We supply steering assemblies to a large maker of 1:16 four-wheel-drive radio-controlled trucks. That maker reopens its supply terms every year, so bought-in items should be of kinds that a second source can deliver. We need a three-wire steering servo without mounting tabs. The chassis holds it in a pocket under a clamp, and it turns a 10 mm steering arm on command from the receiver.

The truck has its own servo saver, which limits wheel knocks to the servo's stall torque. Drivers do jam the wheels against kerbs. The servo works in dust, damp air and summer heat under a closed body shell, but needn't be watertight. Workshops must be able to change worn gears with a small screwdriver.

| Need | Target or limit |
|---|---|
| Volume | 200,000 a year |
| Mass | 17 g class; 19 g at most with lead and plug |
| Supply | 4.8 to 6 V, 1.8 A at most |
| Stall torque at 6 V | 0.226 N m |
| Steady torque at 6 V | 0.075 N m |
| Speed at 6 V, unloaded | 600 degrees a second |
| Travel | at least 80 degrees each way from a 1.5 ms pulse |
| Free play at the arm | 2 degrees at most |
| Jammed steering | survives 10 s at full command |
| Temperature | up to 60 °C |
| Pocket | takes a body 28.2 x 13.5 mm in plan; output axis on the centreline, 7.0 mm from one end |
| Arm | 46-tooth spline, 5.9 mm over the tips, 3.8 mm long, top 34.6 mm above the pocket floor; 2 mm thread-forming screw |
| Under the arm | nothing fixed above 30.8 mm |
| Lead | leaves the output end below 8 mm; reaches 140 mm; JR-pattern plug, three ways at 2.54 mm |

**Design reasoning**

**What the arm asks of the motor**

On a 10 mm arm, 0.226 N m is a push of 22.6 N. With a straight torque-speed line, peak output power is a quarter of stall torque times free speed: 0.226 x 10.5 / 4 = 0.59 W. I allow 0.75 for a greased four-stage train and 4% lost in lead and bridge, so the motor must give about 0.82 W. A brushed N20 motor wound for 22,000 rpm and 1.5 mN m at 6 V gives 0.0015 x 2304 / 4 = 0.86 W. It stalls at 0.75 A. The size is common, but the winding and knurled shaft must be agreed with each source.

**Fitting motor and sensor into 13.5 mm**

One-millimetre walls leave 11.5 mm inside. A fully round 12 mm motor wouldn't fit, but the N20's flats are 10 mm apart.

Laid along the case, the motor is 15 mm long. A 9.6 mm potentiometer under the output leaves 15.4 mm to the far wall, too little for motor, pinion and a partition, and the drive would have to turn a corner. So the motor stands upright beside the potentiometer, with all axes parallel. It fills 2.0 to 17.0 mm above the floor, a 0.9 mm deck closes that room, and the gears run above.

The potentiometer sits directly on the output. Driven through its own gear pair, it would read that pair's play as steering angle.

**217 to 1 on two pins**

22,000 rpm to 600 degrees a second needs about 220:1. Wheels can be no more than about 11 mm across. With a last stage of 2.5:1, a three-stage train needs 9.3:1 in each of the other two: 93 teeth on an 11 mm wheel, or module 0.115. That is too fine to mould with useful backlash. Four stages allow modules of 0.2, 0.25, 0.3 and 0.4: 10:52, 10:43, 9:35 and 10:25, together 217.4:1.

Set out in a line, the centres add up to 6.2 + 6.6 + 6.6 + 7.2 = 26.6 mm, but only about 20 mm lies between the output axis and the far wall. The train therefore folds back. The first and third gears share a 1.2 mm pin and the second runs on a 1 mm pin. That second pin stands only 0.4 mm from the motor's axis, so a hood over the motor pinion carries it.

Torque is 1.5 x 0.96 x 217.4 x 0.75 = 235 mN m.

**Teeth against stall, heat and damp**

At stall the last mesh carries 0.226 / 0.00514 = 44 N around the wheel, or 48 N along the line of action. It gets a 4.3 mm face; the earlier faces are 0.9, 1.25 and 2.0 mm.

The second and third gears are glass-filled nylon, with estimated root stresses up to 73 MPa against about 110. The output is acetal, at about 48 against 65. The lightly loaded first gear is plain nylon, at about 29 against 45. Those are strengths at room temperature. At 60 °C acetal keeps about three quarters of its own, some 49 MPa, so the output needs a stronger material or thicker tooth roots. The nylon gears have to be worked out hot, wet and for repeated stalls. All these need testing. They leave little for knocks beyond stall, which the truck's servo saver must take.

Plain nylon swells. From 20 to 60 °C and from conditioned to wet, I allow 1.04% growth relative to the case: 0.054 mm on a 5.2 mm pitch radius. That uses 0.037 mm of backlash, so 0.03 mm would bind. The first stage has 0.08 mm and a tip clearance of 0.12 mm; the others have 0.07 and 0.1 mm.

The motor pinion is brass, cut from drawn pinion wire and pressed on the knurl.

**Holding the output upright**

The output's 6.0 mm journal runs in the gear cover. Below, the gear rides on the potentiometer's 1.5 mm steel shaft, which turns in a column on the deck. These bearings are about 9.4 mm apart. With arm push and tooth force in the same direction, the journal takes about 57 N at stall: 57 / (6.0 x 1.1) = 8.6 MPa. The journal hardly turns under that load, but its creep and wear against glass-filled PBT at 60 °C have to be tested. A ball bearing would take height from the last wheel's face, so I keep the plain one.

A tab on the output wheel meets ribs under the roof at 93 degrees, 3 beyond the controlled travel.

**Three mouldings, one direction**

At 200,000 a year, case and gears are injection moulded. The case is PBT with 30% glass, which shrinks little and holds the gear centres. It splits into bottom cover, middle case and gear cover, all drafted 0.5 degrees. Crush beads on the middle case's lips centre the gear cover.

Glue or welding would close the case but bar gear changes. Four 1.4 x 22 mm screws from below clamp all three pieces and form their threads in the gear cover. The case is lower at the far end, because the second gear's pin stops at 25.65 mm.

**Board and wires**

A 12.6 x 11 x 0.8 mm board lies in the middle case's mouth, on four ribs of the bottom cover. A foam pad holds it until that cover is on. The 4 A bridge has ample reserve over the 1.8 A that a reversal may draw. The controller is to cut the drive to a quarter after 2 s of stall, from 4.5 W to at most about 1.1 W in the motor.

The flat lead has three 1.1 mm cores, pinched in a 0.9 mm high notch at the lower seam. Two wires run to the motor and three to the potentiometer; none flexes in use.

**Assembly and repair**

Everything goes in along the output axis.

1. Press both pins into the middle case, and the pinion on the motor.
2. Glue in motor and potentiometer from below.
3. Add the first, second, third and output gears from above, greasing each, then the gear cover.
4. Turn the servo over; fit pad, soldered board and lead, solder the board's two wires to the motor's tags, then fit bottom cover and screws.

For repair, the screws come out and the gear cover lifts off. Motor and potentiometer stay glued in.

**Check against the brief**

- **Volume:** met in process choice; moulds, pinion wire and die-cut foam suit 200,000 a year.
- **Mass:** met by estimate. Bought parts weigh 9.8 g and the whole about 17 g, against 19 at most.
- **Supply:** met for the motor as drawn: 0.75 A stalled at 6 V, and about twice that for a moment if it is reversed at full speed. The faster winding that the speed calls for must stall at no more than 0.9 A, to keep that moment within 1.8 A. Whether one winding can give both the speed and the torque lost in the fuse called for below, under that limit, is still open. A controller reset in mid-pulse can short one leg of the bridge for a few microseconds; to be tested.
- **Stall torque:** 0.235 N m calculated, only 4% in hand on an assumed efficiency; to be tested.
- **Steady torque:** 0.075 N m, a third of stall; motor temperature to be tested.
- **Speed:** missed. The sum gives 607 degrees a second before friction, and drag of little over 1% of the motor's stall torque brings it under 600. A greased four-stage train is likely to take more than that; how much has to be measured. The motor needs a faster winding with no less stall torque; the measured drag must set its speed, and it will draw more than 0.75 A stalled.
- **Travel:** 90 degrees each way in the mechanism. The controller's program is still to be written, so pulse response is to be tested.
- **Free play:** missed. The teeth alone give 1.3 degrees. With bearing play I estimate 2.8 at drawn sizes and about 5 at the middle of the moulding bands. This room keeps the gears from binding; the sensor still reads the true output angle. The third and output gears need closer bearings and less backlash between them. Whether that reaches 2 degrees without binding at 60 °C has to be worked out.
- **Jam for 10 s:** missed, for want of a safeguard behind the controller. The jam itself is still to be tested with the new winding, which may take 0.9 x 6 = 5.4 W stalled and about 1.4 W after the cut. It relies on the controller, as there is no fuse or current sensor. If that or a transistor fails, the motor can stay at up to 5.4 W and start a fire, so the board needs a resettable fuse in its supply that trips at stall current. It must do so in the cold and on 4.8 V, yet carry 2 s of stall at 60 °C; whether one rating does both has to be worked out. The fuse's resistance takes torque that the new winding must make up.
- **60 °C and damp:** not met yet, as the output's teeth have next to no reserve when hot. The first mesh keeps 0.043 mm for moulding scatter; to be tested. There are no seals, and a soaked first gear could use up its room; it would then need a plastic that swells less. Dust can enter at the output's journal and the lead's notch, so wear must be tested with it.
- **Pocket:** met, 28.2 x 13.5 mm at the lower seam; draft makes the middle case about 0.23 mm smaller at the upper seam. The output axis is 7.0 mm from the end.
- **Arm:** met; spline as specified, top at 34.6 mm, with a 1.6 mm screw pilot.
- **Under the arm:** 30.7 mm as drawn. The 0.1 mm to spare is no more than moulding scatter may take, so to be tested.
- **Lead:** met; its top is at 7.3 mm, and it is 160 mm long with the specified plug.
- **Gear change:** met for the four moulded gears, with a PH00 screwdriver; missed for the motor pinion, which stays on the glued-in motor. Its spare is a middle case complete with pins, motor, pinion, potentiometer, board and lead, which the same screwdriver can swap, at a far higher price than a gear. This stays open: the buyer must be asked whether that spare will do, or else the motor must be made to come out with its pinion. A foam block in the spare's box, still to be designed, must press on both pins, as they may sit loose.
- **Second sources:** the plug is a common kind; the lengths of pins and screws, the motor's winding and the potentiometer's long shaft need agreement.

Two moulding risks remain. The deck's pin sockets grip only in the lowest 0.012 mm of their 0.061 mm band, so the deck must face up until the gear cover traps the pins. Scatter may also leave a few servos with less than continuous tooth contact in the early stages, which sampling must show.

The faster winding, the resettable fuse and the closer fit of the third and output gears are not yet in the model that follows, and the servo can't be released without them. The strength of the hot teeth and the change of the motor pinion must be settled first, too.

design.py (build123d, millimetres) builds the pieces and their assembly, and ends with product, the parts list, where each made piece names the folder of its shop programs. Its other words: bodies: what moves as one, the first standing still; joins: how the copies of a body hold; joints: a tree, each at 0 in the pose drawn; couples: gears, screws, belts and cables; cables: drawn only; order: each copy with the way it comes from, and how far; show: about six seconds of the product at work; part_of: the larger machine; yearly: how many are made in a year; spec: the ratings, loads, sizes and flows of such a product; drives: what moves each axis; tools: tool points with their payload; tolerances: datums, sizes and fits that matter, by piece. Part 1 of 2:

FILE: design.py
"""Three-wire steering servo of the 17 g class, without mounting tabs."""
import math
from collections import namedtuple

from build123d import *


# Case. The three mouldings share one datum: the middle of the footprint, on the floor.
CASE_L, CASE_W, CASE_R = 28.2, 13.5, 0.75
SEAM_STEP = 0.05  # both covers stand back from the middle case's mouth
WALL = 1.0
DRAFT = 0.5
LEAD_IN, RIM_LEAD_IN = 0.2, 0.3
ROOM_BLEND, FLOOR_BLEND = 0.3, 0.25  # inside corners
EDGE_R, FOOT_BLEND, RIM_R = 0.2, 0.1, 0.08
Z_LOWER_SEAM, Z_UPPER_SEAM = 6.6, 19.6
Z_SHOULDER, Z_PLATEAU, Z_TOP = 25.1, 27.2, 30.2

# Gear cover
STEP_X, STEP_CHAMFER, MITRE_R = 0.3, 0.7, 0.3
HUMP_D, HUMP_BLEND = 8.0, 0.5
CAP_D, CAP_H, CAP_R = 2.8, 0.5, 0.35
COLLAR_D, COLLAR_H, COLLAR_R = 8.7, 0.4, 0.25
SLOPE_X, SLOPE_BLEND = 4.4, 3
PLATEAU_X, PLATEAU_FOOT_X, PLATEAU_W, PLATEAU_FOOT_W, PLATEAU_R = 12.0, 13.1, 11.8, 12.1, 0.4
LABEL_X, LABEL_L, LABEL_W, LABEL_DEPTH, LABEL_R = 8.0, 7.3, 11.1, 0.2, 0.25
DIMPLE_D, DIMPLE_FLOOR_D, DIMPLE_DEPTH, DIMPLE_R = 3.0, 1.8, 0.5, 0.5
PIP_D, PIP_H = 1.0, 0.1

# Bottom cover
RECESS, RECESS_DEPTH, RECESS_R = 3.2, 1.1, 1.4
FOOT_R, FOOT_CORNER_R = 0.25, 0.4
BOTTOM_WALL, RECESS_ROOF = 1.2, 0.8
LUG_H, LUG_T, LUG_W, SIDE_LUG_X, END_LUG_Y = 0.7, 0.9, 1.3, -2.6, 2.7
SADDLE_L, SADDLE_DX = 3.0, 4.0

# Case screws: miniature thread-forming pan heads, 1.4 x 22, cross recess PH00
SCREW_INSET = 1.8
SCREW_D, SCREW_L, SCREW_PITCH, SCREW_THREAD_L, SCREW_POINT = 1.4, 22, 0.45, 6, 0.4
HEAD_D, HEAD_H, HEAD_R = 2.6, 0.9, 0.35
CROSS_L, CROSS_W, CROSS_DEPTH = 1.5, 0.35, 0.6
SCREW_CLEAR_D, PILOT_D = 1.6, 1.2
POST_R, LOWER_POST_R = 1.45, 1.55  # in the gear room, and below the deck

# Gear train: module, pressure angle, teeth, centre distance, the pinion's profile shift, tip diameters, backlash along the line of action,
# and the clearance from tip to root. The wheel's teeth take all the thickness that the pinion's and the backlash leave.
# Backlash and clearance are room for the mouldings' runout and scatter, and for heat and damp; the first wheel's plain nylon swells most.
Stage = namedtuple("Stage", "module angle pinion wheel centres shift pinion_d wheel_d backlash clearance")
STAGE_1 = Stage(0.2, 20, 10, 52, 6.2, 0.55, 2.6, 10.6, 0.08, 0.12)
STAGE_2 = Stage(0.25, 20, 10, 43, 6.6, 0.6, 3.25, 10.9, 0.07, 0.1)
STAGE_3 = Stage(0.3, 25, 9, 35, 6.6, 0.25, 3.42, 10.9, 0.07, 0.1)
STAGE_4 = Stage(0.4, 20, 10, 25, 7.2, 0.05, 4.98, 10.9, 0.07, 0.1)
PINION_ROOT_ROUND = 0.35  # in modules
WHEEL_ROOT_ROUND = 0.22  # in millimetres: it rises to just under the flank that the pinion's tip works on


def ratio(stage):
    return stage.wheel / stage.pinion


def involute(angle):
    return math.tan(angle) - angle


def wheel_shift(stage):
    alpha, teeth = math.radians(stage.angle), stage.pinion + stage.wheel
    working = math.acos(stage.module * teeth / 2 * math.cos(alpha) / stage.centres)
    return teeth * (involute(working) - involute(alpha)) / (2 * math.tan(alpha)) - stage.backlash / (2 * stage.module * math.sin(alpha)) - stage.shift


X_OUTPUT = -7.1
X_MIDDLE = X_OUTPUT + STAGE_4.centres
X_FAR = X_MIDDLE + STAGE_2.centres
X_MOTOR = X_MIDDLE + STAGE_1.centres
TRAVEL, OVERTRAVEL = 90, 3  # the controller's travel each way from centre; the hard stops lie beyond it

# Fits, on the diameter. They hold for conditioned mouldings, whose ground core pins are corrected after sampling.
RUN_PLAY = 0.03  # gears on their pins, and the potentiometer's shaft in its column
JOURNAL_PLAY = 0.06  # the output in the cover; at 60 C the acetal takes up 0.02 of it
PIN_PRESS, PIN_PLAY = 0.012, 0.01  # the pins in the deck, and in the cover
PILOT_PLAY, SOCKET_PLAY, SLIP_PLAY = 0.02, 0.05, 0.1  # motor boss; D socket, before its beads; pockets
PINION_BAND = 0.02  # how far the motor pinion's bore may run over size, so that the knurl bites
SOCKET_BAND, BORE_BAND, PILOT_BAND = (0, 0.061), (-0.01, 0.051), (-0.02, 0.05)  # under and over size: the pins' sockets, the gears' bores, the motor's pilot
PILOT_ZONE = 0.1  # the position zone of the motor's pilot, from the middle pin
BEAD_R, BEAD_CRUSH = 0.25, 0.04  # crush beads, and how far their mate flattens each

# Gear deck
Z_DECK, DECK_T = 17.9, 0.9
LIP_H, LIP_T, LIP_PLAY = 1.2, 1.0, 0.08
LIP_GAP_FROM, LIP_GAP_TO = -3.5, 11.3  # the lips leave room for the gears
END_BEAD_Y, SIDE_BEAD_XS = 2.7, (-9.5, -4.5)
RIB_T = 1.1
COLUMN_D, Z_COLUMN, COLUMN_BEARING_L = 3.4, 21.6, 2.0
GUSSET_H = 2.8
SEAT_D = 2.6
HOOD_D, HOOD_BORE = 5.0, 3.0
GEAR_GAP, FACE_GAP, END_FLOAT = 0.2, 0.15, 0.15
GRIP_H, POT_RIB_DX, POT_BEAD_DX, MOTOR_RIB_DX = 3.0, 1.5, 1.3, 2.2
LEDGE_W, BULKHEAD_X, BULKHEAD_H = 9.8, -0.8, 5.5

# Gear pins, hardened and ground
LONG_PIN_D, LONG_PIN_L, SHORT_PIN_D, SHORT_PIN_L = 1.2, 12.5, 1.0, 6
LONG_SOCKET, SHORT_SOCKET, SOCKET_FLOOR, PIN_BOSS_D = 2.2, 1.2, 0.45, 2.8

# Gears. Teeth, pins, thrust faces, the journal and the column's bore are filmed with silicone grease.
FACE_1, FACE_2, FACE_3, FACE_4 = 0.9, 1.25, 2.0, 4.3
WEB_1, WEB_2, NOSE_D = 0.6, 0.8, 2.0
Wells = namedtuple("Wells", "circle diameter depth gate_d")  # of the pin gates
WELLS_1 = Wells(7.4, 1.3, 0.5, 0.5)  # they hide the gates' stubs from the deck
WELLS_2 = Wells(7.4, 1.3, 0.1, 0.7)  # nothing runs close under these
WELLS_3 = Wells(5.6, 1.8, 0.5, 0.8)  # they hide the gates' stubs from the second gear
GATES, WELL_TAPER, STUB_H, GATE_PAD_D, GATE_PAD_H = 3, 0.1, 0.4, 2.0, 0.3
PINION_L, PINION_BORE, PINION_MOUTH, PINION_PROUD = 1.25, 1.0, 1.15, 0.1  # pressed on the motor shaft's knurl
JOURNAL_D, JOURNAL_PROUD = 6.0, 0.2
SPLINE_D, SPLINE_ROOT_D, SPLINE_TEETH, SPLINE_LAND, SPLINE_CHAMFER, Z_SPLINE = 5.9, 5.6, 46, 0.08, 0.25, 34.6
ARM_PILOT_D, ARM_MOUTH_D = 1.6, 2.2  # takes a 2 mm thread-forming arm screw
ARM_PILOT_DEPTH = 5
OUTPUT_HUB_D, THRUST_D, OUTPUT_CORE_D, OUTPUT_CORE_DEPTH = 2.9, 6.6, 6.7, 2.4
BEAD_PITCH = 0.8  # two beads on the D socket's flat take up the feedback's backlash
TAB_ANGLE, GATE_FLAT, STOP_T, STOP_REACH = 40, 5.1, 1.2, 6.9

# Motor, size N20
MOTOR_D, MOTOR_FLATS, MOTOR_L = 12, 10, 15
MOTOR_BOSS_D, MOTOR_BOSS_H, MOTOR_SHAFT_D = 4, 0.7, 1.0
KNURL_D = 1.04  # over the straight knurl on the shaft's end
ROTOR_D, ROTOR_L, ROTOR_BELOW = 7.4, 9, 1.2
UNIT_PLAY, UNIT_FLOAT = 0.02, 0.1  # inside motor and potentiometer
TAG_W, TAG_T, MOTOR_TAG_L, MOTOR_TAG_Y = 1.0, 0.3, 0.8, 3.4

# Potentiometer
POT_D, POT_FLATS, POT_H, POT_BOSS_D, POT_BOSS_H = 9.6, 9.0, 4.5, 3.0, 0.6
POT_SHAFT_D, POT_SHAFT_FLAT, POT_SHAFT_L = 1.5, 1.1, 10.3
WIPER_D, WIPER_T, WIPER_BELOW = 7, 1, 1.2
POT_TAG_L, POT_TAG_PITCH, POT_TAG_Y = 1.2, 1.6, -3.2

# Foam pad, adhesive on both faces. It holds the board in the case's mouth until the bottom cover closes, and then on that cover's ribs.
PAD_L, PAD_W, PAD_T, PAD_R, PAD_Y = 7, 7, 4.5, 1, 0.8  # the bridge's transistors sink into it by a quarter

# Control board; hole places are in its own frame, logic side up
BOARD_L, BOARD_W, BOARD_T, BOARD_X = 12.6, 11.0, 0.8, -6.6
BOARD_NOTCH, BOARD_R = 2.4, 0.6
LEAD_HOLE_D, WIRE_HOLE_D = 0.7, 0.5
LEAD_HOLES = [(-4.8, y) for y in (-1.4, 0, 1.4)]  # ground, supply, pulse
MOTOR_HOLES = [(5.1, y) for y in (-2.3, 2.3)]
POT_HOLES = [(-0.2 + k * POT_TAG_PITCH, 4.3) for k in (-1, 0, 1)]

# Lead, and its JR plug: three sockets at 2.54 pitch for 0.64 square pins
CORE_D = 1.1
NOTCH_W, NOTCH_H = 3.5, 0.9  # it pinches the cores, as strain relief
MOTOR_WIRE_D, MOTOR_WIRE_BEND, POT_WIRE_D, POT_WIRE_BEND = 0.8, 2.8, 0.6, 2.0
POT_LOOP_X, POT_LOOP_Y, Z_POT_LOOP = 0.4, -3.75, 4.0  # where the potentiometer's wires pass the board's end, and turn back under it
PLUG_L, PLUG_W, PLUG_T, PLUG_PITCH, PLUG_KEY = 14, 7.9, 2.6, 2.54, 0.6
PLUG_COLLAR_L, PLUG_SOCKET, PLUG_SOCKET_L, PLUG_WINDOW = 4, 0.7, 6, (2.4, 1.5, 0.5)
LEAD_DROOP = [(-17.8, 5.5, 0.65), (-21.7, 3.2, 0.35), (-26, 2.1, 0.13), (-31, 1.8, 0), (-42, 2.2, -0.02)]  # x, height, fall
LEAD_TURN_X, LEAD_TURN_R, PLUG_X, PLUG_FAN_L = -62, 24, -30, 12

# Levels that follow from the stack
Z_UNDER_DECK = Z_DECK - DECK_T
Z_MOTOR_END = Z_UNDER_DECK - MOTOR_L
Z_ROOF = Z_TOP - WALL
Z_GEAR_1 = Z_DECK + FACE_GAP
Z_PINION = Z_GEAR_1 + FACE_1 + PINION_PROUD - PINION_L
Z_HOOD_CEILING = Z_PINION + PINION_L + END_FLOAT
Z_LONG_PIN, Z_SHORT_PIN = Z_UNDER_DECK + SOCKET_FLOOR, Z_HOOD_CEILING + SOCKET_FLOOR
Z_SEAT, Z_HOOD = Z_LONG_PIN + LONG_SOCKET, Z_SHORT_PIN + SHORT_SOCKET
Z_GEAR_2 = Z_HOOD + WEB_2 - FACE_2
Z_GEAR_3 = Z_GEAR_2 + FACE_2 + FACE_GAP
Z_PINION_3_TOP = Z_GEAR_3 + FACE_3 + PINION_PROUD
Z_WHEEL_4 = Z_GEAR_3 + FACE_3 + FACE_GAP
Z_WHEEL_4_TOP = Z_WHEEL_4 + FACE_4
Z_WAIST = (Z_LOWER_SEAM + Z_UPPER_SEAM) / 2
Z_BOARD = Z_LOWER_SEAM + LUG_H
Z_LEAD = Z_BOARD - CORE_D / 2
SCREW_DX, SCREW_DY = CASE_L - 2 * SCREW_INSET, CASE_W - 2 * SCREW_INSET

UP = (Align.CENTER, Align.CENTER, Align.MIN)
DOWN = (Align.CENTER, Align.CENTER, Align.MAX)


def level(z):
    return Plane.XY.offset(z)


def underside(x, y, z):
    """A place on a face that looks down."""
    return Location((x, y, z), (180, 0, 0))


def lean(height):
    return height * math.tan(math.radians(DRAFT))


def polar(radius, degrees):
    return (radius * math.cos(math.radians(degrees)), radius * math.sin(math.radians(degrees)))


def edges_at(part, z):
    return part.edges().filter_by(lambda e: abs(e.bounding_box().min.Z - z) < 1e-3 and abs(e.bounding_box().max.Z - z) < 1e-3)


def case_plan(inset):
    """The case's outline, drawn in from the middle case's mouth."""
    with BuildSketch() as plan:
        RectangleRounded(CASE_L - 2 * inset, CASE_W - 2 * inset, CASE_R - inset)
    return plan.sketch


def corner_cut_plan(inset, corner, corner_r, blend):
    """The case's rectangle drawn in by inset, less a rounded square in each corner."""
    with BuildSketch() as plan:
        Rectangle(CASE_L - 2 * inset, CASE_W - 2 * inset)
        with GridLocations(CASE_L, CASE_W, 2, 2):
            RectangleRounded(2 * corner, 2 * corner, corner_r, mode=Mode.SUBTRACT)
        if blend:
            on_wall = lambda v: abs(v.X) > CASE_L / 2 - inset - 1e-3 or abs(v.Y) > CASE_W / 2 - inset - 1e-3
            fillet(plan.vertices().filter_by(on_wall), blend)
    return plan.sketch


def room_plan(wall, post_r, blend=ROOM_BLEND):
    """The room inside the walls, with a screw post in each corner."""
    return corner_cut_plan(wall, SCREW_INSET + post_r, post_r, blend)


def room(wall, post_r, z_mouth, z_end):
    """The drafted room of a case moulding, from its mouth inward."""
    with BuildPart() as hollow:
        for z, inset in ((z_mouth, 0), (z_end, lean(abs(z_end - z_mouth)))):
            with BuildSketch(level(z)):
                add(room_plan(wall + inset, post_r + inset))
        loft(ruled=True)
    return hollow.part


def mouth(wall, post_r, z):
    """The lead-in of a room that opens downward; it is narrower round the screw posts."""
    with BuildPart() as lead_in:
        with BuildSketch(level(z)):
            add(room_plan(wall - RIM_LEAD_IN, post_r - LEAD_IN))
        with BuildSketch(level(z + RIM_LEAD_IN + LEAD_IN / 2)):
            add(room_plan(wall + LEAD_IN / 2, post_r + LEAD_IN / 2))
        loft(ruled=True)
    return lead_in.part


def step_plan(inset, corner_r, blend_r):
    """The cover's upper step with the hump over the middle pin."""
    with BuildSketch() as plan:
        with Locations((-CASE_L / 2 + inset, 0)):
            Rectangle(CASE_L / 2 + STEP_X + SEAM_STEP - 2 * inset, CASE_W - 2 * inset, align=(Align.MIN, Align.CENTER))
        with Locations((X_MIDDLE, 0)):
            Circle(HUMP_D / 2 + SEAM_STEP - inset)
        fillet(plan.vertices().filter_by(lambda v: HUMP_D / 4 < abs(v.Y) < HUMP_D / 2), blend_r)
        fillet(plan.vertices().filter_by(lambda v: abs(v.Y) > CASE_W / 2 - inset - 1e-3), corner_r)
    return plan.sketch


def screw_pins(z_mouth, z_waist):
    """The four tapered clearance holes, from their mouths to where they are narrowest."""
    with BuildPart() as pins:
        with Locations(Location((0, 0, z_waist), (0 if z_mouth > z_waist else 180, 0, 0))):
            with GridLocations(SCREW_DX, SCREW_DY, 2, 2):
                depth = abs(z_mouth - z_waist)
                Cone(SCREW_CLEAR_D / 2, SCREW_CLEAR_D / 2 + lean(depth), depth, align=UP)
    return pins.part


def lead_notch():
    """The slot across the lower seam in which the flat lead is gripped."""
    with BuildPart() as notch:
        with Locations((-CASE_L / 2, 0, Z_LEAD)):
            Box(4 * WALL, NOTCH_W, NOTCH_H)
    return notch.part


def flatted(diameter, flats):
    with BuildSketch() as plan:
        Circle(diameter / 2)
        Rectangle(2 * diameter, flats, mode=Mode.INTERSECT)
    return plan.sketch


def d_section(diameter, over_flat):
    with BuildSketch() as plan:
        Circle(diameter / 2)
        with Locations((over_flat - diameter / 2, 0)):
            Rectangle(diameter, diameter, align=(Align.MIN, Align.CENTER), mode=Mode.SUBTRACT)
    return plan.sketch


def bead(height):
    """A crush bead standing on z = 0, its crest at x = 0 and its body behind that; the upper end leads its mate in."""
    with BuildPart() as rib:
        with Locations((-BEAD_R, 0, 0)):
            Cylinder(BEAD_R, height - RIM_LEAD_IN, align=UP)
        with Locations((-BEAD_R, 0, height)):
            Cone(BEAD_R, BEAD_R / 3, RIM_LEAD_IN, align=DOWN)
    return rib.part


def involute_gear(stage, teeth, shift, tip_d, mate_d, root_round, first_tooth):
    """Outline of a spur gear with rounded roots that clear its mate's tips; one tooth points along first_tooth."""
    module, alpha = stage.module, math.radians(stage.angle)
    base_r, tip_r = module * teeth / 2 * math.cos(alpha), tip_d / 2
    root_r = stage.centres - mate_d / 2 - stage.clearance
    foot_r = max(base_r, root_r + root_round)
    at_base = (math.pi / 2 + 2 * shift * math.tan(alpha)) / teeth + involute(alpha)
    half = lambda r: math.degrees(at_base - involute(math.acos(min(base_r / r, 1))))
    radii = [foot_r + (tip_r - foot_r) * (k / 4) ** 1.5 for k in range(5)]
    pitch, slope = 360 / teeth, math.degrees(math.acos(min(base_r / foot_r, 1)))
    with BuildSketch() as outline:
        with BuildLine():
            for k in range(teeth):
                a = first_tooth + k * pitch
                down, up = a + half(foot_r), a + pitch - half(foot_r)
                Spline(*[polar(r, a - half(r)) for r in radii])
                ThreePointArc(polar(tip_r, a - half(tip_r)), polar(tip_r, a), polar(tip_r, a + half(tip_r)))
                Spline(*[polar(r, a + half(r)) for r in reversed(radii)])
                Spline(polar(foot_r, down), polar(root_r, a + pitch / 2), polar(foot_r, up), tangents=(polar(-1, down - slope), polar(1, up + slope)))
        make_face()
    return outline.sketch


def pinion_outline(stage, toward):
    """Outline of the stage's pinion, with a tooth toward its wheel."""
    return involute_gear(stage, stage.pinion, stage.shift, stage.pinion_d, stage.wheel_d, PINION_ROOT_ROUND * stage.module, toward)


def pinion(stage, toward, length):
    """The stage's pinion, standing on z = 0; the teeth's upper ends lead the wheel in."""
    module = stage.module
    with BuildPart() as teeth:
        extrude(pinion_outline(stage, toward), amount=length)
        with BuildSketch(Plane.XZ):
            with Locations(((stage.pinion_d + module) / 2, length)):
                Polygon((0, 0), (-module, 0), (0, -module), align=None)
        revolve(axis=Axis.Z, mode=Mode.SUBTRACT)
    return teeth.part


def wheel(stage, toward):
    """Outline of the stage's wheel, with a gap toward its pinion."""
    return involute_gear(stage, stage.wheel, wheel_shift(stage), stage.wheel_d, stage.pinion_d, WHEEL_ROOT_ROUND, toward + 180 / stage.wheel)


def gate_wells(wells):
    """The wells in a compound gear's underside in which its pin gates stand; a deep well holds the stub that its gate leaves."""
    with BuildPart() as hollows:
        with PolarLocations(wells.circle / 2, GATES):
            Cone(wells.diameter / 2, wells.diameter / 2 - WELL_TAPER, wells.depth, align=UP)
            if wells.depth > STUB_H:
                with Locations((0, 0, wells.depth)):
                    Cylinder(wells.gate_d / 2, STUB_H, align=DOWN, mode=Mode.SUBTRACT)
    return hollows.part


def make_gear_cover():
    half_l = CASE_L / 2
    z_foot, z_chamfer = Z_PLATEAU - 2 * EDGE_R, Z_TOP - STEP_CHAMFER
    inset_low, inset_high = (SEAM_STEP + lean(z - Z_UPPER_SEAM) for z in (z_foot, z_chamfer))
    z_ceiling, z_label = Z_PLATEAU - WALL, Z_PLATEAU - LABEL_DEPTH
    with BuildPart() as cover:
        # Skirt with sloping shoulders
        with BuildSketch(level(Z_UPPER_SEAM)):
            add(case_plan(SEAM_STEP))
        extrude(amount=Z_PLATEAU - Z_UPPER_SEAM, taper=DRAFT)
        with BuildSketch(Plane.XZ):
            Polygon((SLOPE_X, Z_PLATEAU), (half_l, Z_SHOULDER), (half_l, Z_PLATEAU), align=None)
        extrude(amount=CASE_W, both=True, mode=Mode.SUBTRACT)
        fillet(edges_at(cover, Z_PLATEAU).filter_by(Axis.Y).sort_by(Axis.X)[-1], SLOPE_BLEND)
        fillet(cover.edges().filter_by(lambda e: e.bounding_box().min.Z > Z_SHOULDER - EDGE_R and (abs(e.center().X) > half_l - WALL or abs(e.center().Y) > WALL)), EDGE_R)

        # Level plateau between the shoulders
        with BuildPart() as plateau:
            for z, end, width in ((Z_SHOULDER, PLATEAU_FOOT_X, PLATEAU_FOOT_W), (Z_PLATEAU, PLATEAU_X, PLATEAU_W)):
                with BuildSketch(level(z)):
                    RectangleRounded(end, width, PLATEAU_R, align=(Align.MIN, Align.CENTER))
            loft(ruled=True)
            fillet(edges_at(plateau, Z_PLATEAU), EDGE_R)

        # Blend at the plateau's foot, where its flanks stand high enough for one
        slope = Plane((SLOPE_X, 0, Z_PLATEAU), x_dir=(0, 1, 0), z_dir=(Z_PLATEAU - Z_SHOULDER, 0, half_l - SLOPE_X))
        with BuildPart() as cove:
            add(plateau.part)
            with Locations(slope):
                Box(2 * CASE_W, 2 * CASE_L, WALL, align=DOWN)
            with Locations((SLOPE_X + 2 * WALL, 0, Z_PLATEAU)):
                Box(CASE_L, CASE_W, CASE_W, align=(Align.MIN, Align.CENTER, Align.MAX), mode=Mode.INTERSECT)
            fillet(cove.faces().filter_by(slope).sort_by(Axis.Z)[-1].edges().filter_by(GeomType.BSPLINE), FOOT_BLEND)
            with Locations((0, 0, Z_PLATEAU)):
                Box(2 * (PLATEAU_FOOT_X + FOOT_BLEND), PLATEAU_FOOT_W + 2 * FOOT_BLEND, CASE_W, align=DOWN, mode=Mode.INTERSECT)

        # Upper step and hump, chamfered all round
        with BuildPart() as step:
            for z, inset, corner_r in ((z_foot, inset_low, CASE_R - inset_low), (z_chamfer, inset_high, CASE_R - inset_high), (Z_TOP, inset_high + STEP_CHAMFER, MITRE_R)):
                with BuildSketch(level(z)):
                    add(step_plan(inset, corner_r, HUMP_BLEND))
            loft(ruled=True)
            fillet(edges_at(step, z_chamfer) + edges_at(step, Z_TOP), EDGE_R)

        # Blend at the foot of step and hump
        with BuildPart() as cove:
            add(step.part)
            with Locations((0, 0, Z_PLATEAU)):
                Box(2 * CASE_L, 2 * CASE_W, EDGE_R, align=DOWN)
            fillet(edges_at(cove, Z_PLATEAU).filter_by(lambda e: e.length < 2 * CASE_W), FOOT_BLEND)
            with Locations((X_MIDDLE, 0, Z_PLATEAU)):
                Box(HUMP_D + 2 * FOOT_BLEND, CASE_W - 2 * (inset_low + EDGE_R), 2 * FOOT_BLEND, align=UP, mode=Mode.INTERSECT)

        # Collar round the output, cap over the middle pin
        for x, diameter, height, radius in ((X_OUTPUT, COLLAR_D, COLLAR_H, COLLAR_R), (X_MIDDLE, CAP_D, CAP_H, CAP_R)):
            with Locations((x, 0, Z_TOP)):
                Cylinder(diameter / 2, height, align=UP)
            fillet(edges_at(cover, Z_TOP + height), radius)
        fillet(edges_at(cover, Z_TOP).filter_by(GeomType.CIRCLE).filter_by(lambda e: e.is_closed), FOOT_BLEND)

        # Label recess, with a dimple and its pip
        with BuildPart(mode=Mode.SUBTRACT) as recess:
            with BuildSketch(level(z_label)):
                with Locations((LABEL_X, 0)):
                    RectangleRounded(LABEL_L, LABEL_W, LABEL_R)
            extrude(amount=2 * LABEL_DEPTH)
            fillet(edges_at(recess, z_label), FOOT_BLEND)
        fillet(edges_at(cover, Z_PLATEAU).filter_by(lambda e: abs(e.center().X - LABEL_X) < LABEL_L / 2 + 1e-3 and abs(e.center().Y) < LABEL_W / 2 + 1e-3), RIM_R)
        with Locations((LABEL_X, 0, z_label)):
            Cone(DIMPLE_FLOOR_D / 2, DIMPLE_D / 2, DIMPLE_DEPTH, align=DOWN, mode=Mode.SUBTRACT)
        fillet((edges_at(cover, z_label) + edges_at(cover, z_label - DIMPLE_DEPTH)).filter_by(GeomType.CIRCLE).filter_by(lambda e: e.is_closed), DIMPLE_R)
        with Locations((LABEL_X, 0, z_label - DIMPLE_DEPTH)):
            Cylinder(PIP_D / 2, PIP_H, align=UP)

        # Gear room, one wall under the outside
        with BuildPart(mode=Mode.SUBTRACT):
            step_inside = STEP_X - WALL
            with BuildSketch(Plane.XZ):
                Polygon((-half_l, Z_UPPER_SEAM), (half_l, Z_UPPER_SEAM), (half_l, Z_SHOULDER - WALL), (SLOPE_X, z_ceiling), (step_inside, z_ceiling),
                        (step_inside - lean(Z_ROOF - z_ceiling), Z_ROOF), (-half_l, Z_ROOF), align=None)
            extrude(amount=CASE_W, both=True)
            with BuildSketch(level(Z_SHOULDER - WALL)):
                with Locations((X_MIDDLE, 0)):
                    Circle(HUMP_D / 2 - WALL)
            extrude(amount=Z_ROOF - Z_SHOULDER + WALL, taper=DRAFT)
            with BuildSketch(level(Z_SHOULDER - WALL)):
                RectangleRounded(PLATEAU_X - WALL, PLATEAU_W - 2 * WALL, WALL, align=(Align.MIN, Align.CENTER))
            extrude(amount=z_label - Z_SHOULDER, taper=DRAFT)
            add(room(SEAM_STEP + WALL, POST_R, Z_UPPER_SEAM, Z_TOP), mode=Mode.INTERSECT)
        add(mouth(SEAM_STEP + WALL, POST_R, Z_UPPER_SEAM), mode=Mode.SUBTRACT)

        # Pin bosses, and a pad under the dimple
        z_long_boss, z_short_boss = Z_WHEEL_4_TOP + END_FLOAT, Z_PINION_3_TOP + END_FLOAT
        with Locations((X_MIDDLE, 0, z_long_boss)):
            Cylinder(PIN_BOSS_D / 2, Z_ROOF - z_long_boss, align=UP)
        with Locations((X_FAR, 0, z_short_boss)):
            Cylinder(PIN_BOSS_D / 2, z_label - WALL - z_short_boss, align=UP)
        with Locations((LABEL_X, 0, z_label - WALL)):
            Cone(DIMPLE_D / 2 - DIMPLE_DEPTH / 2, DIMPLE_D / 2 + DIMPLE_DEPTH / 2, DIMPLE_DEPTH, align=DOWN)
        for x, z, diameter, pin_top in ((X_MIDDLE, z_long_boss, LONG_PIN_D, Z_LONG_PIN + LONG_PIN_L), (X_FAR, z_short_boss, SHORT_PIN_D, Z_SHORT_PIN + SHORT_PIN_L)):
            with Locations(underside(x, 0, z)):
                CounterSinkHole((diameter + PIN_PLAY) / 2, diameter / 2 + LEAD_IN, pin_top + END_FLOAT - z, 90)

        # Two stop ribs for the output's tab
        stop_angle = 180 - TRAVEL - OVERTRAVEL - TAB_ANGLE / 2
        stop_from, z_stop = THRUST_D / 2 + FACE_GAP, Z_WHEEL_4_TOP + GEAR_GAP
        with BuildSketch(level(z_stop)):
            with Locations(Location((X_OUTPUT, 0), stop_angle) * Location((stop_from, 0))):
                Rectangle(STOP_REACH - stop_from, STOP_T, align=(Align.MIN, Align.MAX))
            mirror(about=Plane.XZ)
        extrude(amount=Z_ROOF - z_stop)

        # Output bearing; screw pilots that core the posts out
        with Locations(underside(X_OUTPUT, 0, Z_ROOF)):
            CounterSinkHole((JOURNAL_D + JOURNAL_PLAY) / 2, JOURNAL_D / 2 + LEAD_IN, WALL + COLLAR_H, 60)
        for end, z_end in ((-1, z_chamfer - WALL), (1, Z_SHOULDER - WALL)):
            with Locations((end * SCREW_DX / 2, 0, Z_UPPER_SEAM)):
                with GridLocations(0, SCREW_DY, 1, 2):
                    Cone(PILOT_D / 2, PILOT_D / 2 - lean(z_end - Z_UPPER_SEAM), z_end - Z_UPPER_SEAM, align=UP, mode=Mode.SUBTRACT)
                    Cone(SCREW_CLEAR_D / 2, PILOT_D / 2 - LEAD_IN, 2 * SCREW_POINT, align=UP, mode=Mode.SUBTRACT)
    return cover.part


def make_middle_case():
    z_ledge, z_bulkhead = Z_BOARD + BOARD_T + FACE_GAP, Z_UNDER_DECK - BULKHEAD_H
    inner_w = CASE_W - WALL
    with BuildPart() as case:
        with BuildSketch(level(Z_LOWER_SEAM)):
            add(case_plan(0))
        extrude(amount=Z_UPPER_SEAM - Z_LOWER_SEAM, taper=DRAFT)

        # Room for motor, potentiometer and board; well for the first gear
        add(room(WALL, LOWER_POST_R, Z_LOWER_SEAM, Z_UNDER_DECK), mode=Mode.SUBTRACT)
        fillet(edges_at(case, Z_UNDER_DECK), FLOOR_BLEND)
        add(mouth(WALL, LOWER_POST_R, Z_LOWER_SEAM), mode=Mode.SUBTRACT)
        with BuildSketch(level(Z_DECK)):
            add(room_plan(WALL + 3 * SEAM_STEP, POST_R + 2 * SEAM_STEP))
        extrude(amount=Z_UPPER_SEAM - Z_DECK, mode=Mode.SUBTRACT)

        # Lips that locate the gear cover
        with BuildPart() as lips:
            with BuildSketch(level(Z_DECK)):
                add(room_plan(SEAM_STEP + WALL + LIP_PLAY, POST_R + LIP_PLAY))
            extrude(amount=Z_UPPER_SEAM + LIP_H - Z_DECK)
            chamfer(edges_at(lips, Z_UPPER_SEAM + LIP_H), LEAD_IN)
            with BuildSketch(level(Z_DECK)):
                add(room_plan(SEAM_STEP + WALL + LIP_PLAY + LIP_T, POST_R + LIP_PLAY + LIP_T, blend=0))
                with Locations((LIP_GAP_FROM, 0)):
                    Rectangle(LIP_GAP_TO - LIP_GAP_FROM, CASE_W, align=(Align.MIN, Align.CENTER))
                with Locations((X_FAR, 0)):
                    Circle(STAGE_2.wheel_d / 2 + GEAR_GAP)
            extrude(amount=Z_UPPER_SEAM + LIP_H - Z_DECK, mode=Mode.SUBTRACT)

        # Crush beads on the lips centre the gear cover, and hold it on until the screws are in
        x_bead, y_bead = (size / 2 - SEAM_STEP - WALL + BEAD_CRUSH for size in (CASE_L, CASE_W))
        places = [Location((end * x_bead, side * END_BEAD_Y, Z_DECK), 90 - end * 90) for end in (-1, 1) for side in (-1, 1)]
        places += [Location((x, side * y_bead, Z_DECK), side * 90) for x in SIDE_BEAD_XS for side in (-1, 1)]
        with Locations(*places):
            add(bead(Z_UPPER_SEAM + LIP_H - LEAD_IN - Z_DECK))

        # Output column with three gussets
        with BuildSketch(level(Z_DECK)):
            with Locations((X_OUTPUT, 0)):
                Circle(COLUMN_D / 2)
        extrude(amount=Z_COLUMN - Z_DECK, taper=DRAFT)
        reach = CASE_W / 2 - WALL - LIP_T / 2
        for angle, length in ((90, reach), (180, CASE_L / 2 + X_OUTPUT - WALL - LIP_T / 2), (270, reach)):
            with BuildSketch(Plane((X_OUTPUT, 0, Z_DECK), x_dir=(*polar(1, angle), 0), z_dir=(*polar(1, angle - 90), 0))):
                Polygon((0, 0), (length, 0), (length, LIP_H), (COLUMN_D / 2, GUSSET_H), (0, GUSSET_H), align=None)
            extrude(amount=RIB_T / 2, both=True)

        # Boss of the long pin, on which the first gear sits; hood over the motor pinion, which carries the far pin
        with Locations((X_MIDDLE, 0, Z_DECK)):
            Cylinder(SEAT_D / 2, Z_SEAT - Z_DECK, align=UP)
        with BuildSketch(level(Z_DECK)):
            with Locations((X_FAR, 0)):
                Circle(HOOD_D / 2)
            with Locations((X_MIDDLE, 0)):
                Circle(STAGE_1.wheel_d / 2 + GEAR_GAP, mode=Mode.SUBTRACT)
        extrude(amount=Z_HOOD - END_FLOAT - Z_DECK, taper=DRAFT)
        with Locations((X_FAR, 0, Z_HOOD)):
            Cylinder(SHORT_PIN_D, END_FLOAT, align=DOWN)

        # Bulkhead, and ribs that key motor and potentiometer by their flats and end as stops over the board
        with BuildSketch(Plane.XZ):
            half = RIB_T / 2 + lean(BULKHEAD_H)
            Polygon((BULKHEAD_X - RIB_T / 2, z_bulkhead), (BULKHEAD_X + RIB_T / 2, z_bulkhead), (BULKHEAD_X + half, Z_UNDER_DECK), (BULKHEAD_X - half, Z_UNDER_DECK), align=None)
        extrude(amount=inner_w / 2, both=True)
        for x, spread, grip, tip in ((X_OUTPUT, POT_RIB_DX, POT_FLATS + SLIP_PLAY, LEDGE_W), (X_MOTOR, MOTOR_RIB_DX, MOTOR_FLATS + SLIP_PLAY, MOTOR_FLATS + 4 * LEAD_IN)):
            for dx in (-spread, spread):
                with BuildPart() as rib:
                    with BuildSketch(level(Z_UNDER_DECK)):
                        with Locations((x + dx, 0)):
                            Rectangle(RIB_T + 2 * lean(Z_UNDER_DECK - z_ledge), inner_w)
                    with BuildSketch(level(z_ledge)):
                        with Locations((x + dx, 0)):
                            Rectangle(RIB_T, inner_w)
                    loft()
                    with BuildSketch(Plane.YZ):
                        side = [(tip / 2, z_ledge), (grip / 2 + LEAD_IN, Z_UNDER_DECK - GRIP_H - 4 * LEAD_IN), (grip / 2, Z_UNDER_DECK - GRIP_H), (grip / 2, Z_UNDER_DECK)]
                        Polygon(*side, *[(-y, z) for y, z in reversed(side)], align=None)
                    extrude(amount=CASE_L, both=True, mode=Mode.SUBTRACT)

        # Crush beads that bite on the ends of the potentiometer's flats
        with Locations(*[underside(X_OUTPUT + dx, side * (POT_FLATS / 2 - BEAD_CRUSH), Z_UNDER_DECK) * Rotation(0, 0, side * 90) for dx in (-POT_BEAD_DX, POT_BEAD_DX) for side in (-1, 1)]):
            add(bead(GRIP_H))

        # Notch for the lead, pilots and passages through the deck, the output's lower bearing, pin sockets, screw holes
        add(lead_notch(), mode=Mode.SUBTRACT)
        for x, pilot, height, passage, z_end in ((X_MOTOR, MOTOR_BOSS_D + PILOT_PLAY, MOTOR_BOSS_H, HOOD_BORE, Z_HOOD_CEILING),
                                                 (X_OUTPUT, POT_BOSS_D + SLIP_PLAY, POT_BOSS_H, POT_SHAFT_D + LEAD_IN, Z_COLUMN - COLUMN_BEARING_L)):
            with Locations(underside(x, 0, Z_UNDER_DECK)):
                CounterSinkHole(pilot / 2, pilot / 2 + LEAD_IN, height + UNIT_FLOAT / 2, 90)
                Cylinder(passage / 2, z_end - Z_UNDER_DECK, align=DOWN, mode=Mode.SUBTRACT)
        with BuildSketch(level(Z_DECK)):  # the motor's pilot opens into the first gear's well
            with Locations((X_MOTOR, 0)):
                Circle((MOTOR_BOSS_D + PILOT_PLAY) / 2)
            with Locations((X_MIDDLE, 0)):
                Circle(STAGE_1.wheel_d / 2 + GEAR_GAP, mode=Mode.INTERSECT)
        extrude(amount=-DECK_T, mode=Mode.SUBTRACT)
        with Locations(underside(X_OUTPUT, 0, Z_COLUMN - COLUMN_BEARING_L)):
            CounterSinkHole((POT_SHAFT_D + RUN_PLAY) / 2, (POT_SHAFT_D + LEAD_IN) / 2, COLUMN_BEARING_L, 60)
        for x, z, diameter, depth in ((X_MIDDLE, Z_SEAT, LONG_PIN_D, LONG_SOCKET), (X_FAR, Z_HOOD, SHORT_PIN_D, SHORT_SOCKET)):
            with Locations((x, 0, z)):
                CounterSinkHole((diameter - PIN_PRESS) / 2, (diameter + LEAD_IN) / 2, depth, 90)
        for z_mouth in (Z_LOWER_SEAM, Z_UPPER_SEAM):
            add(screw_pins(z_mouth, Z_WAIST), mode=Mode.SUBTRACT)
    return case.part


def lug():
    """A rib of the bottom cover; its back, at x = 0, lies against the middle case's wall."""
    with BuildPart() as rib:
        for z, grow in ((WALL, lean(Z_BOARD - WALL)), (Z_BOARD, 0)):
            with BuildSketch(level(z)):
                with Locations((-LUG_T / 2, 0)):
                    Rectangle(LUG_T + 2 * grow, LUG_W + 2 * grow)
        loft(ruled=True)
        chamfer(edges_at(rib, Z_BOARD).sort_by(Axis.X)[-1], LEAD_IN)
    return rib.part


def make_bottom_cover():
    foot_inset = SEAM_STEP + lean(Z_LOWER_SEAM - RECESS_DEPTH)
    with BuildPart() as cover:
        for z, inset in ((RECESS_DEPTH, foot_inset), (Z_LOWER_SEAM, SEAM_STEP)):
            with BuildSketch(level(z)):
                add(case_plan(inset))
        loft(ruled=True)

        # Foot, with corner recesses for the screw heads
        for z, inset in ((0, 2 * lean(RECESS_DEPTH)), (RECESS_DEPTH, 0)):
            with BuildSketch(level(z)):
                add(corner_cut_plan(foot_inset + inset, RECESS + inset, RECESS_R, FOOT_CORNER_R))
        loft(ruled=True)
        fillet(edges_at(cover, 0), FOOT_R)

        # Room, with a pad over each recess
        z_pad = RECESS_DEPTH + RECESS_ROOF
        add(room(SEAM_STEP + BOTTOM_WALL, LOWER_POST_R, Z_LOWER_SEAM, z_pad), mode=Mode.SUBTRACT)
        for z, inset in ((WALL, lean(Z_LOWER_SEAM - WALL)), (z_pad, lean(Z_LOWER_SEAM - z_pad))):
            with BuildSketch(level(z)):
                add(corner_cut_plan(SEAM_STEP + BOTTOM_WALL + inset, RECESS + WALL + inset, RECESS_R + WALL, ROOM_BLEND))
        loft(ruled=True, mode=Mode.SUBTRACT)
        fillet(edges_at(cover, WALL), FLOOR_BLEND)

        # Six ribs, whose heads locate the cover in the middle case; four of them carry the board
        x_lug, y_lug = CASE_L / 2 - WALL - LIP_PLAY, CASE_W / 2 - WALL - LIP_PLAY
        places = [Location((SIDE_LUG_X, side * y_lug), side * 90) for side in (-1, 1)]
        places += [Location((end * x_lug, side * END_LUG_Y), 90 - end * 90) for end in (-1, 1) for side in (-1, 1)]
        with Locations(*places):
            add(lug())

        # Saddles that catch the motor in a crash
        with Locations((X_MOTOR, 0, WALL)):
            with GridLocations(2 * SADDLE_DX, 0, 2, 1):
                Box(RIB_T, SADDLE_L, Z_MOTOR_END - FACE_GAP - WALL, align=UP)

        # Notch that grips the lead; screw holes
        add(lead_notch(), mode=Mode.SUBTRACT)
        add(screw_pins(Z_LOWER_SEAM, RECESS_DEPTH), mode=Mode.SUBTRACT)
    return cover.part


def make_first_gear():  # hollow over the long pin's boss; its nose carries the third gear
    crown_bore, crown, height = SEAT_D + 2 * GEAR_GAP, Z_SEAT - Z_GEAR_1, Z_GEAR_3 - Z_GEAR_1
    with BuildPart() as gear:
        extrude(wheel(STAGE_1, 0), amount=FACE_1)
        Cylinder(crown_bore / 2 + WEB_2, crown + WEB_1, align=UP)
        fillet(edges_at(gear, crown + WEB_1), WEB_1 / 2)
        with Locations((0, 0, crown + WEB_1)):
            add(pinion(STAGE_2, 0, height - FACE_GAP / 2 - crown - WEB_1))
        Cylinder(NOSE_D / 2, height, align=UP)
        with Locations(underside(0, 0, 0)):
            CounterSinkHole(crown_bore / 2, crown_bore / 2 + LEAD_IN, crown, 90)
        with Locations(underside(0, 0, crown)):
            CounterSinkHole((LONG_PIN_D + RUN_PLAY) / 2, LONG_PIN_D / 2 + LEAD_IN, height - crown, 90)
        with Locations((0, 0, FACE_1)):  # pads keep the web's thickness over the wells
            with PolarLocations(WELLS_1.circle / 2, GATES):
                Cone(GATE_PAD_D / 2, GATE_PAD_D / 2 - GATE_PAD_H, GATE_PAD_H, align=UP)
        add(gate_wells(WELLS_1), mode=Mode.SUBTRACT)
    return gear.part


def make_second_gear():  # recessed over the hood
    crown_bore, crown, height = HOOD_D + 2 * GEAR_GAP, Z_HOOD - Z_GEAR_2, Z_PINION_3_TOP - Z_GEAR_2
    with BuildPart() as gear:
        extrude(wheel(STAGE_2, 180), amount=FACE_2)
        with Locations((0, 0, FACE_2)):
            add(pinion(STAGE_3, 180, height - FACE_2))
        Cone(crown_bore / 2 + LEAD_IN, crown_bore / 2, crown, align=UP, mode=Mode.SUBTRACT)
        fillet(edges_at(gear, crown), FLOOR_BLEND)
        with Locations(underside(0, 0, crown)):
            CounterSinkHole((SHORT_PIN_D + RUN_PLAY) / 2, SHORT_PIN_D / 2 + LEAD_IN, height - crown, 90)
        add(gate_wells(WELLS_2), mode=Mode.SUBTRACT)
    return gear.part


def make_third_gear():
    height = Z_WHEEL_4_TOP - Z_GEAR_3
    with BuildPart() as gear:
        extrude(wheel(STAGE_3, 0), amount=FACE_3)
        with Locations((0, 0, FACE_3)):
            add(pinion(STAGE_4, 180, height - FACE_3))
        with Locations(underside(0, 0, 0)):
            CounterSinkHole((LONG_PIN_D + RUN_PLAY) / 2, LONG_PIN_D / 2 + LEAD_IN, height, 90)
        add(gate_wells(WELLS_3), mode=Mode.SUBTRACT)
    return gear.part

def make_output_gear():
    wheel_z, wheel_top, thrust_top, journal_top, top = (z - Z_COLUMN for z in (Z_WHEEL_4, Z_WHEEL_4_TOP, Z_ROOF - END_FLOAT, Z_TOP + COLLAR_H + JOURNAL_PROUD, Z_SPLINE))
    pitch, land = 360 / SPLINE_TEETH, math.degrees(SPLINE_LAND / SPLINE_D)
    with BuildPart() as gear:
        # Spline, chamfered at its end
        with BuildSketch(level(journal_top)):
            tooth = ((SPLINE_D / 2, -land), (SPLINE_D / 2, land), (SPLINE_ROOT_D / 2, pitch / 2 - land), (SPLINE_ROOT_D / 2, pitch / 2 + land))
            Polygon(*[polar(r, k * pitch + a) for k in range(SPLINE_TEETH) for r, a in tooth], align=None)
        extrude(amount=top - journal_top)
        with BuildSketch(Plane.XZ):
            with Locations((SPLINE_D / 2 + SPLINE_CHAMFER, top)):
                Polygon((0, 0), (-2 * SPLINE_CHAMFER, 0), (0, -3 * SPLINE_CHAMFER), align=None)
        revolve(axis=Axis.Z, mode=Mode.SUBTRACT)

        # Wheel, cored from below, and its hub
        with BuildSketch(level(wheel_z)):
            add(wheel(STAGE_4, 0))
        extrude(amount=FACE_4)
        with Locations((0, 0, wheel_z)):
            Cone(OUTPUT_CORE_D / 2, OUTPUT_CORE_D / 2 - LEAD_IN, OUTPUT_CORE_DEPTH, align=UP, mode=Mode.SUBTRACT)
        with BuildSketch(level(wheel_z + OUTPUT_CORE_DEPTH)):
            Circle(OUTPUT_HUB_D / 2 + lean(wheel_z + OUTPUT_CORE_DEPTH))
        extrude(amount=-wheel_z - OUTPUT_CORE_DEPTH, taper=DRAFT)
        fillet(edges_at(gear, wheel_z + OUTPUT_CORE_DEPTH), 2 * FLOOR_BLEND)

        # Journal; thrust ring and stop tab
        with Locations((0, 0, wheel_top)):
            Cylinder(JOURNAL_D / 2, journal_top - wheel_top, align=UP)
            Cylinder(THRUST_D / 2, thrust_top - wheel_top, align=UP)
            Cylinder(STAGE_4.wheel_d / 2, thrust_top - wheel_top, TAB_ANGLE, rotation=(0, 0, 180 - TAB_ANGLE / 2), align=(Align.MIN, Align.MIN, Align.MIN))

        # Flat for the gate, where no tooth works
        with Locations((-GATE_FLAT, 0, 0)):
            Box(STAGE_4.wheel_d, STAGE_4.wheel_d, top, align=(Align.MAX, Align.CENTER, Align.MIN), mode=Mode.SUBTRACT)

        # Pilot for the arm screw; D socket for the potentiometer
        with Locations((0, 0, top)):
            CounterSinkHole(ARM_PILOT_D / 2, ARM_MOUTH_D / 2, ARM_PILOT_DEPTH, 90)
        with BuildSketch():
            with Locations((SOCKET_PLAY / 2, 0)):  # the beads seat the shaft on the socket's round back, on the gear's axis
                add(d_section(POT_SHAFT_D + SOCKET_PLAY, POT_SHAFT_FLAT + SOCKET_PLAY))
            with Locations((POT_SHAFT_FLAT - POT_SHAFT_D / 2 - BEAD_CRUSH + BEAD_R, 0)):
                with GridLocations(0, BEAD_PITCH, 1, 2):
                    Circle(BEAD_R, mode=Mode.SUBTRACT)
        extrude(amount=Z_UNDER_DECK + POT_SHAFT_L + 2 * FACE_GAP - Z_COLUMN, mode=Mode.SUBTRACT)
        Cone(POT_SHAFT_D / 2 + LEAD_IN, POT_SHAFT_FLAT - POT_SHAFT_D / 2, 3 * LEAD_IN, align=UP, mode=Mode.SUBTRACT)
    return gear.part


def make_motor_pinion():
    with BuildPart() as gear:
        add(pinion(STAGE_1, 0, PINION_L))
        with Locations(underside(0, 0, 0)):
            CounterSinkHole(PINION_BORE / 2, PINION_MOUTH / 2, PINION_L, 90)
    return gear.part


def make_motor():  # can, magnets and brush cap
    with BuildPart() as motor:
        extrude(flatted(MOTOR_D, MOTOR_FLATS), amount=-MOTOR_L)
        fillet(edges_at(motor, 0), 2 * LEAD_IN)
        Cylinder(MOTOR_BOSS_D / 2, MOTOR_BOSS_H, align=UP)
        with Locations((0, 0, -MOTOR_L)):
            Cylinder(MOTOR_BOSS_D / 2, MOTOR_BOSS_H, align=DOWN)
            with GridLocations(0, 2 * MOTOR_TAG_Y, 1, 2):
                Box(TAG_W, TAG_T, MOTOR_TAG_L, align=DOWN)
        with Locations((0, 0, UNIT_FLOAT - ROTOR_BELOW)):
            Cylinder(ROTOR_D / 2 + GEAR_GAP, ROTOR_L + 2 * UNIT_FLOAT, align=DOWN, mode=Mode.SUBTRACT)
        with Locations((0, 0, -MOTOR_L)):
            Cylinder((MOTOR_SHAFT_D + UNIT_PLAY) / 2, MOTOR_L + MOTOR_BOSS_H, align=UP, mode=Mode.SUBTRACT)
    return motor.part


def make_motor_rotor():
    with BuildPart() as rotor:
        with Locations((0, 0, UNIT_FLOAT - MOTOR_L)):
            Cylinder(MOTOR_SHAFT_D / 2, Z_PINION + PINION_L - Z_MOTOR_END - UNIT_FLOAT, align=UP)
        chamfer(rotor.edges().filter_by(GeomType.CIRCLE), LEAD_IN / 2)
        with Locations((0, 0, Z_PINION - Z_UNDER_DECK)):
            Cylinder(KNURL_D / 2, PINION_L - LEAD_IN / 2, align=UP)
        with Locations((0, 0, -ROTOR_BELOW)):
            Cylinder(ROTOR_D / 2, ROTOR_L, align=DOWN)
    return rotor.part


def make_potentiometer():
    with BuildPart() as pot:
        extrude(flatted(POT_D, POT_FLATS), amount=-POT_H)
        chamfer(edges_at(pot, 0), LEAD_IN)
        Cylinder(POT_BOSS_D / 2, POT_BOSS_H, align=UP)
        with Locations((0, POT_TAG_Y, -POT_H)):
            with GridLocations(POT_TAG_PITCH, 0, 3, 1):
                Box(TAG_W, TAG_T, POT_TAG_L, align=DOWN)
        with Locations((0, 0, UNIT_FLOAT - WIPER_BELOW)):
            Cylinder(WIPER_D / 2 + GEAR_GAP, WIPER_T + 2 * UNIT_FLOAT, align=DOWN, mode=Mode.SUBTRACT)
            Cylinder((POT_SHAFT_D + UNIT_PLAY) / 2, WIPER_BELOW + POT_BOSS_H, align=UP, mode=Mode.SUBTRACT)
    return pot.part


def make_potentiometer_shaft():  # with its wiper disc
    with BuildPart() as shaft:
        with Locations((0, 0, -WIPER_BELOW)):
            Cylinder(POT_SHAFT_D / 2, POT_SHAFT_L + WIPER_BELOW, align=UP)
            Cylinder(WIPER_D / 2, WIPER_T, align=DOWN)
        chamfer(edges_at(shaft, POT_SHAFT_L), LEAD_IN)
        with Locations((POT_SHAFT_FLAT - POT_SHAFT_D / 2, 0, POT_SHAFT_L)):
            Box(POT_SHAFT_D, POT_SHAFT_D, POT_SHAFT_L + Z_UNDER_DECK - Z_COLUMN, align=(Align.MIN, Align.CENTER, Align.MAX), mode=Mode.SUBTRACT)
    return shaft.part


def make_insulating_pad():  # at its free thickness
    with BuildPart() as pad:
        with BuildSketch():
            RectangleRounded(PAD_L, PAD_W, PAD_R)
        extrude(amount=PAD_T)
    return pad.part


def board_outline():
    with BuildSketch() as outline:
        Rectangle(BOARD_L, BOARD_W)
        with Locations((-BOARD_L / 2, 0)):
            with GridLocations(0, BOARD_W, 1, 2):
                Rectangle(2 * BOARD_NOTCH, 2 * BOARD_NOTCH, mode=Mode.SUBTRACT)
        fillet(outline.vertices(), BOARD_R)
    return outline.sketch


def make_control_board():
    with BuildPart() as board:
        extrude(board_outline(), amount=BOARD_T)
        with Locations(*LEAD_HOLES):
            Hole(LEAD_HOLE_D / 2)
        with Locations(*MOTOR_HOLES, *POT_HOLES):
            Hole(WIRE_HOLE_D / 2)
    return board.part


def dowel(diameter, length):
    with BuildPart() as pin:
        Cylinder(diameter / 2, length, align=UP)
        chamfer(pin.edges().filter_by(GeomType.CIRCLE), diameter / 10)
    return pin.part


def make_long_pin():
    return dowel(LONG_PIN_D, LONG_PIN_L)


def make_short_pin():
    return dowel(SHORT_PIN_D, SHORT_PIN_L)


def make_case_screw():
    with BuildPart() as screw:
        Cylinder(HEAD_D / 2, HEAD_H, align=UP)
        fillet(edges_at(screw, HEAD_H), HEAD_R)
        Cylinder(SCREW_D / 2, SCREW_L - SCREW_POINT, align=DOWN)
        with Locations((0, 0, SCREW_POINT - SCREW_L)):
            Cone(SCREW_D / 4, SCREW_D / 2, SCREW_POINT, align=DOWN)
        for plane in (Plane.XZ, Plane.YZ):  # cross recess
            with BuildSketch(plane):
                with Locations((0, HEAD_H)):
                    Polygon((-CROSS_L / 2, 0), (-CROSS_W / 2, -CROSS_DEPTH), (CROSS_W / 2, -CROSS_DEPTH), (CROSS_L / 2, 0), align=None)
            extrude(amount=CROSS_W / 2, both=True, mode=Mode.SUBTRACT)
    return screw.part


def make_plug():  # the lead enters at x = 0
    with BuildPart() as plug:
        Box(PLUG_L, PLUG_W, PLUG_T, align=(Align.MIN, Align.CENTER, Align.MIN))
        with BuildSketch(Plane.YZ.offset(PLUG_COLLAR_L)):
            with GridLocations(PLUG_W, 0, 2, 1):
                RegularPolygon(PLUG_KEY, 4)
        extrude(amount=PLUG_L, mode=Mode.SUBTRACT)
        with GridLocations(0, PLUG_PITCH, 1, 3):
            with Locations((PLUG_L, 0, PLUG_T / 2)):
                Box(2 * PLUG_SOCKET_L, PLUG_SOCKET, PLUG_SOCKET, mode=Mode.SUBTRACT)
            with Locations((PLUG_L / 2, 0, PLUG_T)):
                Box(*PLUG_WINDOW, align=DOWN, mode=Mode.SUBTRACT)
    return plug.part


if __name__ == "__main__":
    screw = make_case_screw()
    assembly = Compound(children=[
        Location((0, 0, 0)) * make_middle_case(),  # Middle case-1
        Location((0, 0, 0)) * make_gear_cover(),  # Gear cover-1
        Location((0, 0, 0)) * make_bottom_cover(),  # Bottom cover-1
        Location((X_OUTPUT, 0, Z_COLUMN)) * make_output_gear(),  # Output gear-1
        Location((X_MIDDLE, 0, Z_GEAR_3)) * make_third_gear(),  # Third gear-1
        Location((X_FAR, 0, Z_GEAR_2)) * make_second_gear(),  # Second gear-1
        Location((X_MIDDLE, 0, Z_GEAR_1)) * make_first_gear(),  # First gear-1
        Location((X_MOTOR, 0, Z_PINION), (0, 0, 180)) * make_motor_pinion(),  # Motor pinion-1
        Location((X_MIDDLE, 0, Z_LONG_PIN)) * make_long_pin(),  # Long pin-1
        Location((X_FAR, 0, Z_SHORT_PIN)) * make_short_pin(),  # Short pin-1
        Location((X_MOTOR, 0, Z_UNDER_DECK)) * make_motor(),  # Motor-1
        Location((X_MOTOR, 0, Z_UNDER_DECK)) * make_motor_rotor(),  # Motor rotor-1
        Location((X_OUTPUT, 0, Z_UNDER_DECK)) * make_potentiometer(),  # Potentiometer-1
        Location((X_OUTPUT, 0, Z_UNDER_DECK)) * make_potentiometer_shaft(),  # Potentiometer shaft-1
        Location((X_OUTPUT, PAD_Y, Z_UNDER_DECK - POT_H - PAD_T)) * make_insulating_pad(),  # Insulating pad-1
        underside(BOARD_X, 0, Z_BOARD + BOARD_T) * make_control_board(),  # Control board-1
        *[underside(sx * SCREW_DX / 2, sy * SCREW_DY / 2, RECESS_DEPTH) * screw for sx in (-1, 1) for sy in (-1, 1)],  # Case screw
        Location((PLUG_X, -2 * LEAD_TURN_R, 0)) * make_plug(),  # Plug-1
    ])


def lead_core(hole, side):
    """One core of the flat lead: from its pad through the notch, down toward the floor and round to the plug."""
    y, z_floor, z_plug = side * CORE_D, CORE_D / 2, PLUG_T / 2
    turn_x, turn_y = LEAD_TURN_X, -LEAD_TURN_R
    points = [((BOARD_X + hole[0], -hole[1], Z_LEAD), (-1, 0, 0)), ((WALL - EDGE_R - CASE_L / 2, y, Z_LEAD), (-1, 0, 0)), ((-CASE_L / 2 - EDGE_R, y, Z_LEAD), (-1, 0, 0))]
    points += [((x, y, z), (-1, 0, -fall)) for x, z, fall in LEAD_DROOP]
    points += [((turn_x, y, LEAD_DROOP[-1][1]), (-1, 0, 0)),
               ((turn_x - LEAD_TURN_R - y, turn_y, z_plug), (0, -1, -0.05)),
               ((turn_x, 2 * turn_y - y, z_floor), (1, 0, 0)),
               ((PLUG_X - PLUG_FAN_L, 2 * turn_y - y, z_floor), (1, 0, 0)),
               ((PLUG_X, 2 * turn_y - side * PLUG_PITCH, z_plug), (1, 0, 0))]
    return [["case", list(point), list(way)] for point, way in points]


def bends(radius, *corners):
    """The points of a wire that runs through corners and is bent round each of them."""
    corners = [Vector(corner) for corner in corners]
    ways = [(b - a).normalized() for a, b in zip(corners, corners[1:])]
    points = [(corners[0], ways[0])]
    for corner, before, after in zip(corners[1:], ways, ways[1:]):
        turn = math.radians(before.get_angle(after))
        reach, sag = radius * math.tan(turn / 2), radius / math.cos(turn / 2) - radius
        points += [(corner - before * reach, before), (corner + (after - before).normalized() * sag, (before + after).normalized()), (corner + after * reach, after)]
    points.append((corners[-1], ways[-1]))
    return [["case", [round(v, 3) for v in point], [round(v, 3) for v in way]] for point, way in points]


def motor_wire(hole):
    """From the board down to the floor of the case, and along it to the motor's tag, where it is soldered last."""
    x, y, z = BOARD_X + hole[0], -hole[1], (WALL + Z_MOTOR_END) / 2
    y_tag = math.copysign(MOTOR_TAG_Y, y)
    return bends(MOTOR_WIRE_BEND, (x, y, Z_BOARD), (x, y, z), (X_MOTOR - TAG_W / 2, y_tag, z))


def pot_wire(hole, place):
    """From its tag round the board's end and back under it: long enough to solder the board outside the case."""
    x_tag, z_tag = X_OUTPUT + place * POT_TAG_PITCH, Z_UNDER_DECK - POT_H - POT_TAG_L
    x, y, y_lane, z_over = BOARD_X + hole[0], -hole[1], POT_LOOP_Y + place * POT_WIRE_D, z_tag - POT_WIRE_BEND - POT_WIRE_D / 4
    return bends(POT_WIRE_BEND, (x_tag, POT_TAG_Y, z_tag), (x_tag, y_lane, z_over), (POT_LOOP_X, y_lane, z_over), (POT_LOOP_X, y_lane, Z_POT_LOOP), (x, y_lane, Z_POT_LOOP), (x, y, Z_BOARD))


def spindle(name, x, z, **more):
    return {"name": name, "type": "hinge", "on": "case", "moves": name, "at": [x, 0, z], "axis": [0, 0, 1], **more}


def bore(x, z, diameter, band, **more):
    return {"at": [x, 0, z], "d": diameter, "size": list(band), **more}


BROWN, RED, YELLOW = "#8a4a36 plastic", "#f0482c plastic", "#fad020 plastic"
SCREWS = [f"Case screw-{k}" for k in range(1, 5)]
ABOVE, BELOW = [0, 0, 1], [0, 0, -1]
CASE_BLACK, GEAR_WHITE = "#1e1e20 plastic", "#f0eee6 plastic"
MOTOR = "brushed DC motor N20, 12 x 10 x 15, knurled 1 mm shaft, 6 V, 22000 rpm, 1.5 mN m and 0.75 A stalled"
POTENTIOMETER = "servo potentiometer 5 kohm linear, 9.6 mm, 1.5 mm D shaft"

product = {
    "name": "Three-wire steering servo, 17 g class",
    "yearly": 200000,
    "part_of": "radio-controlled truck",
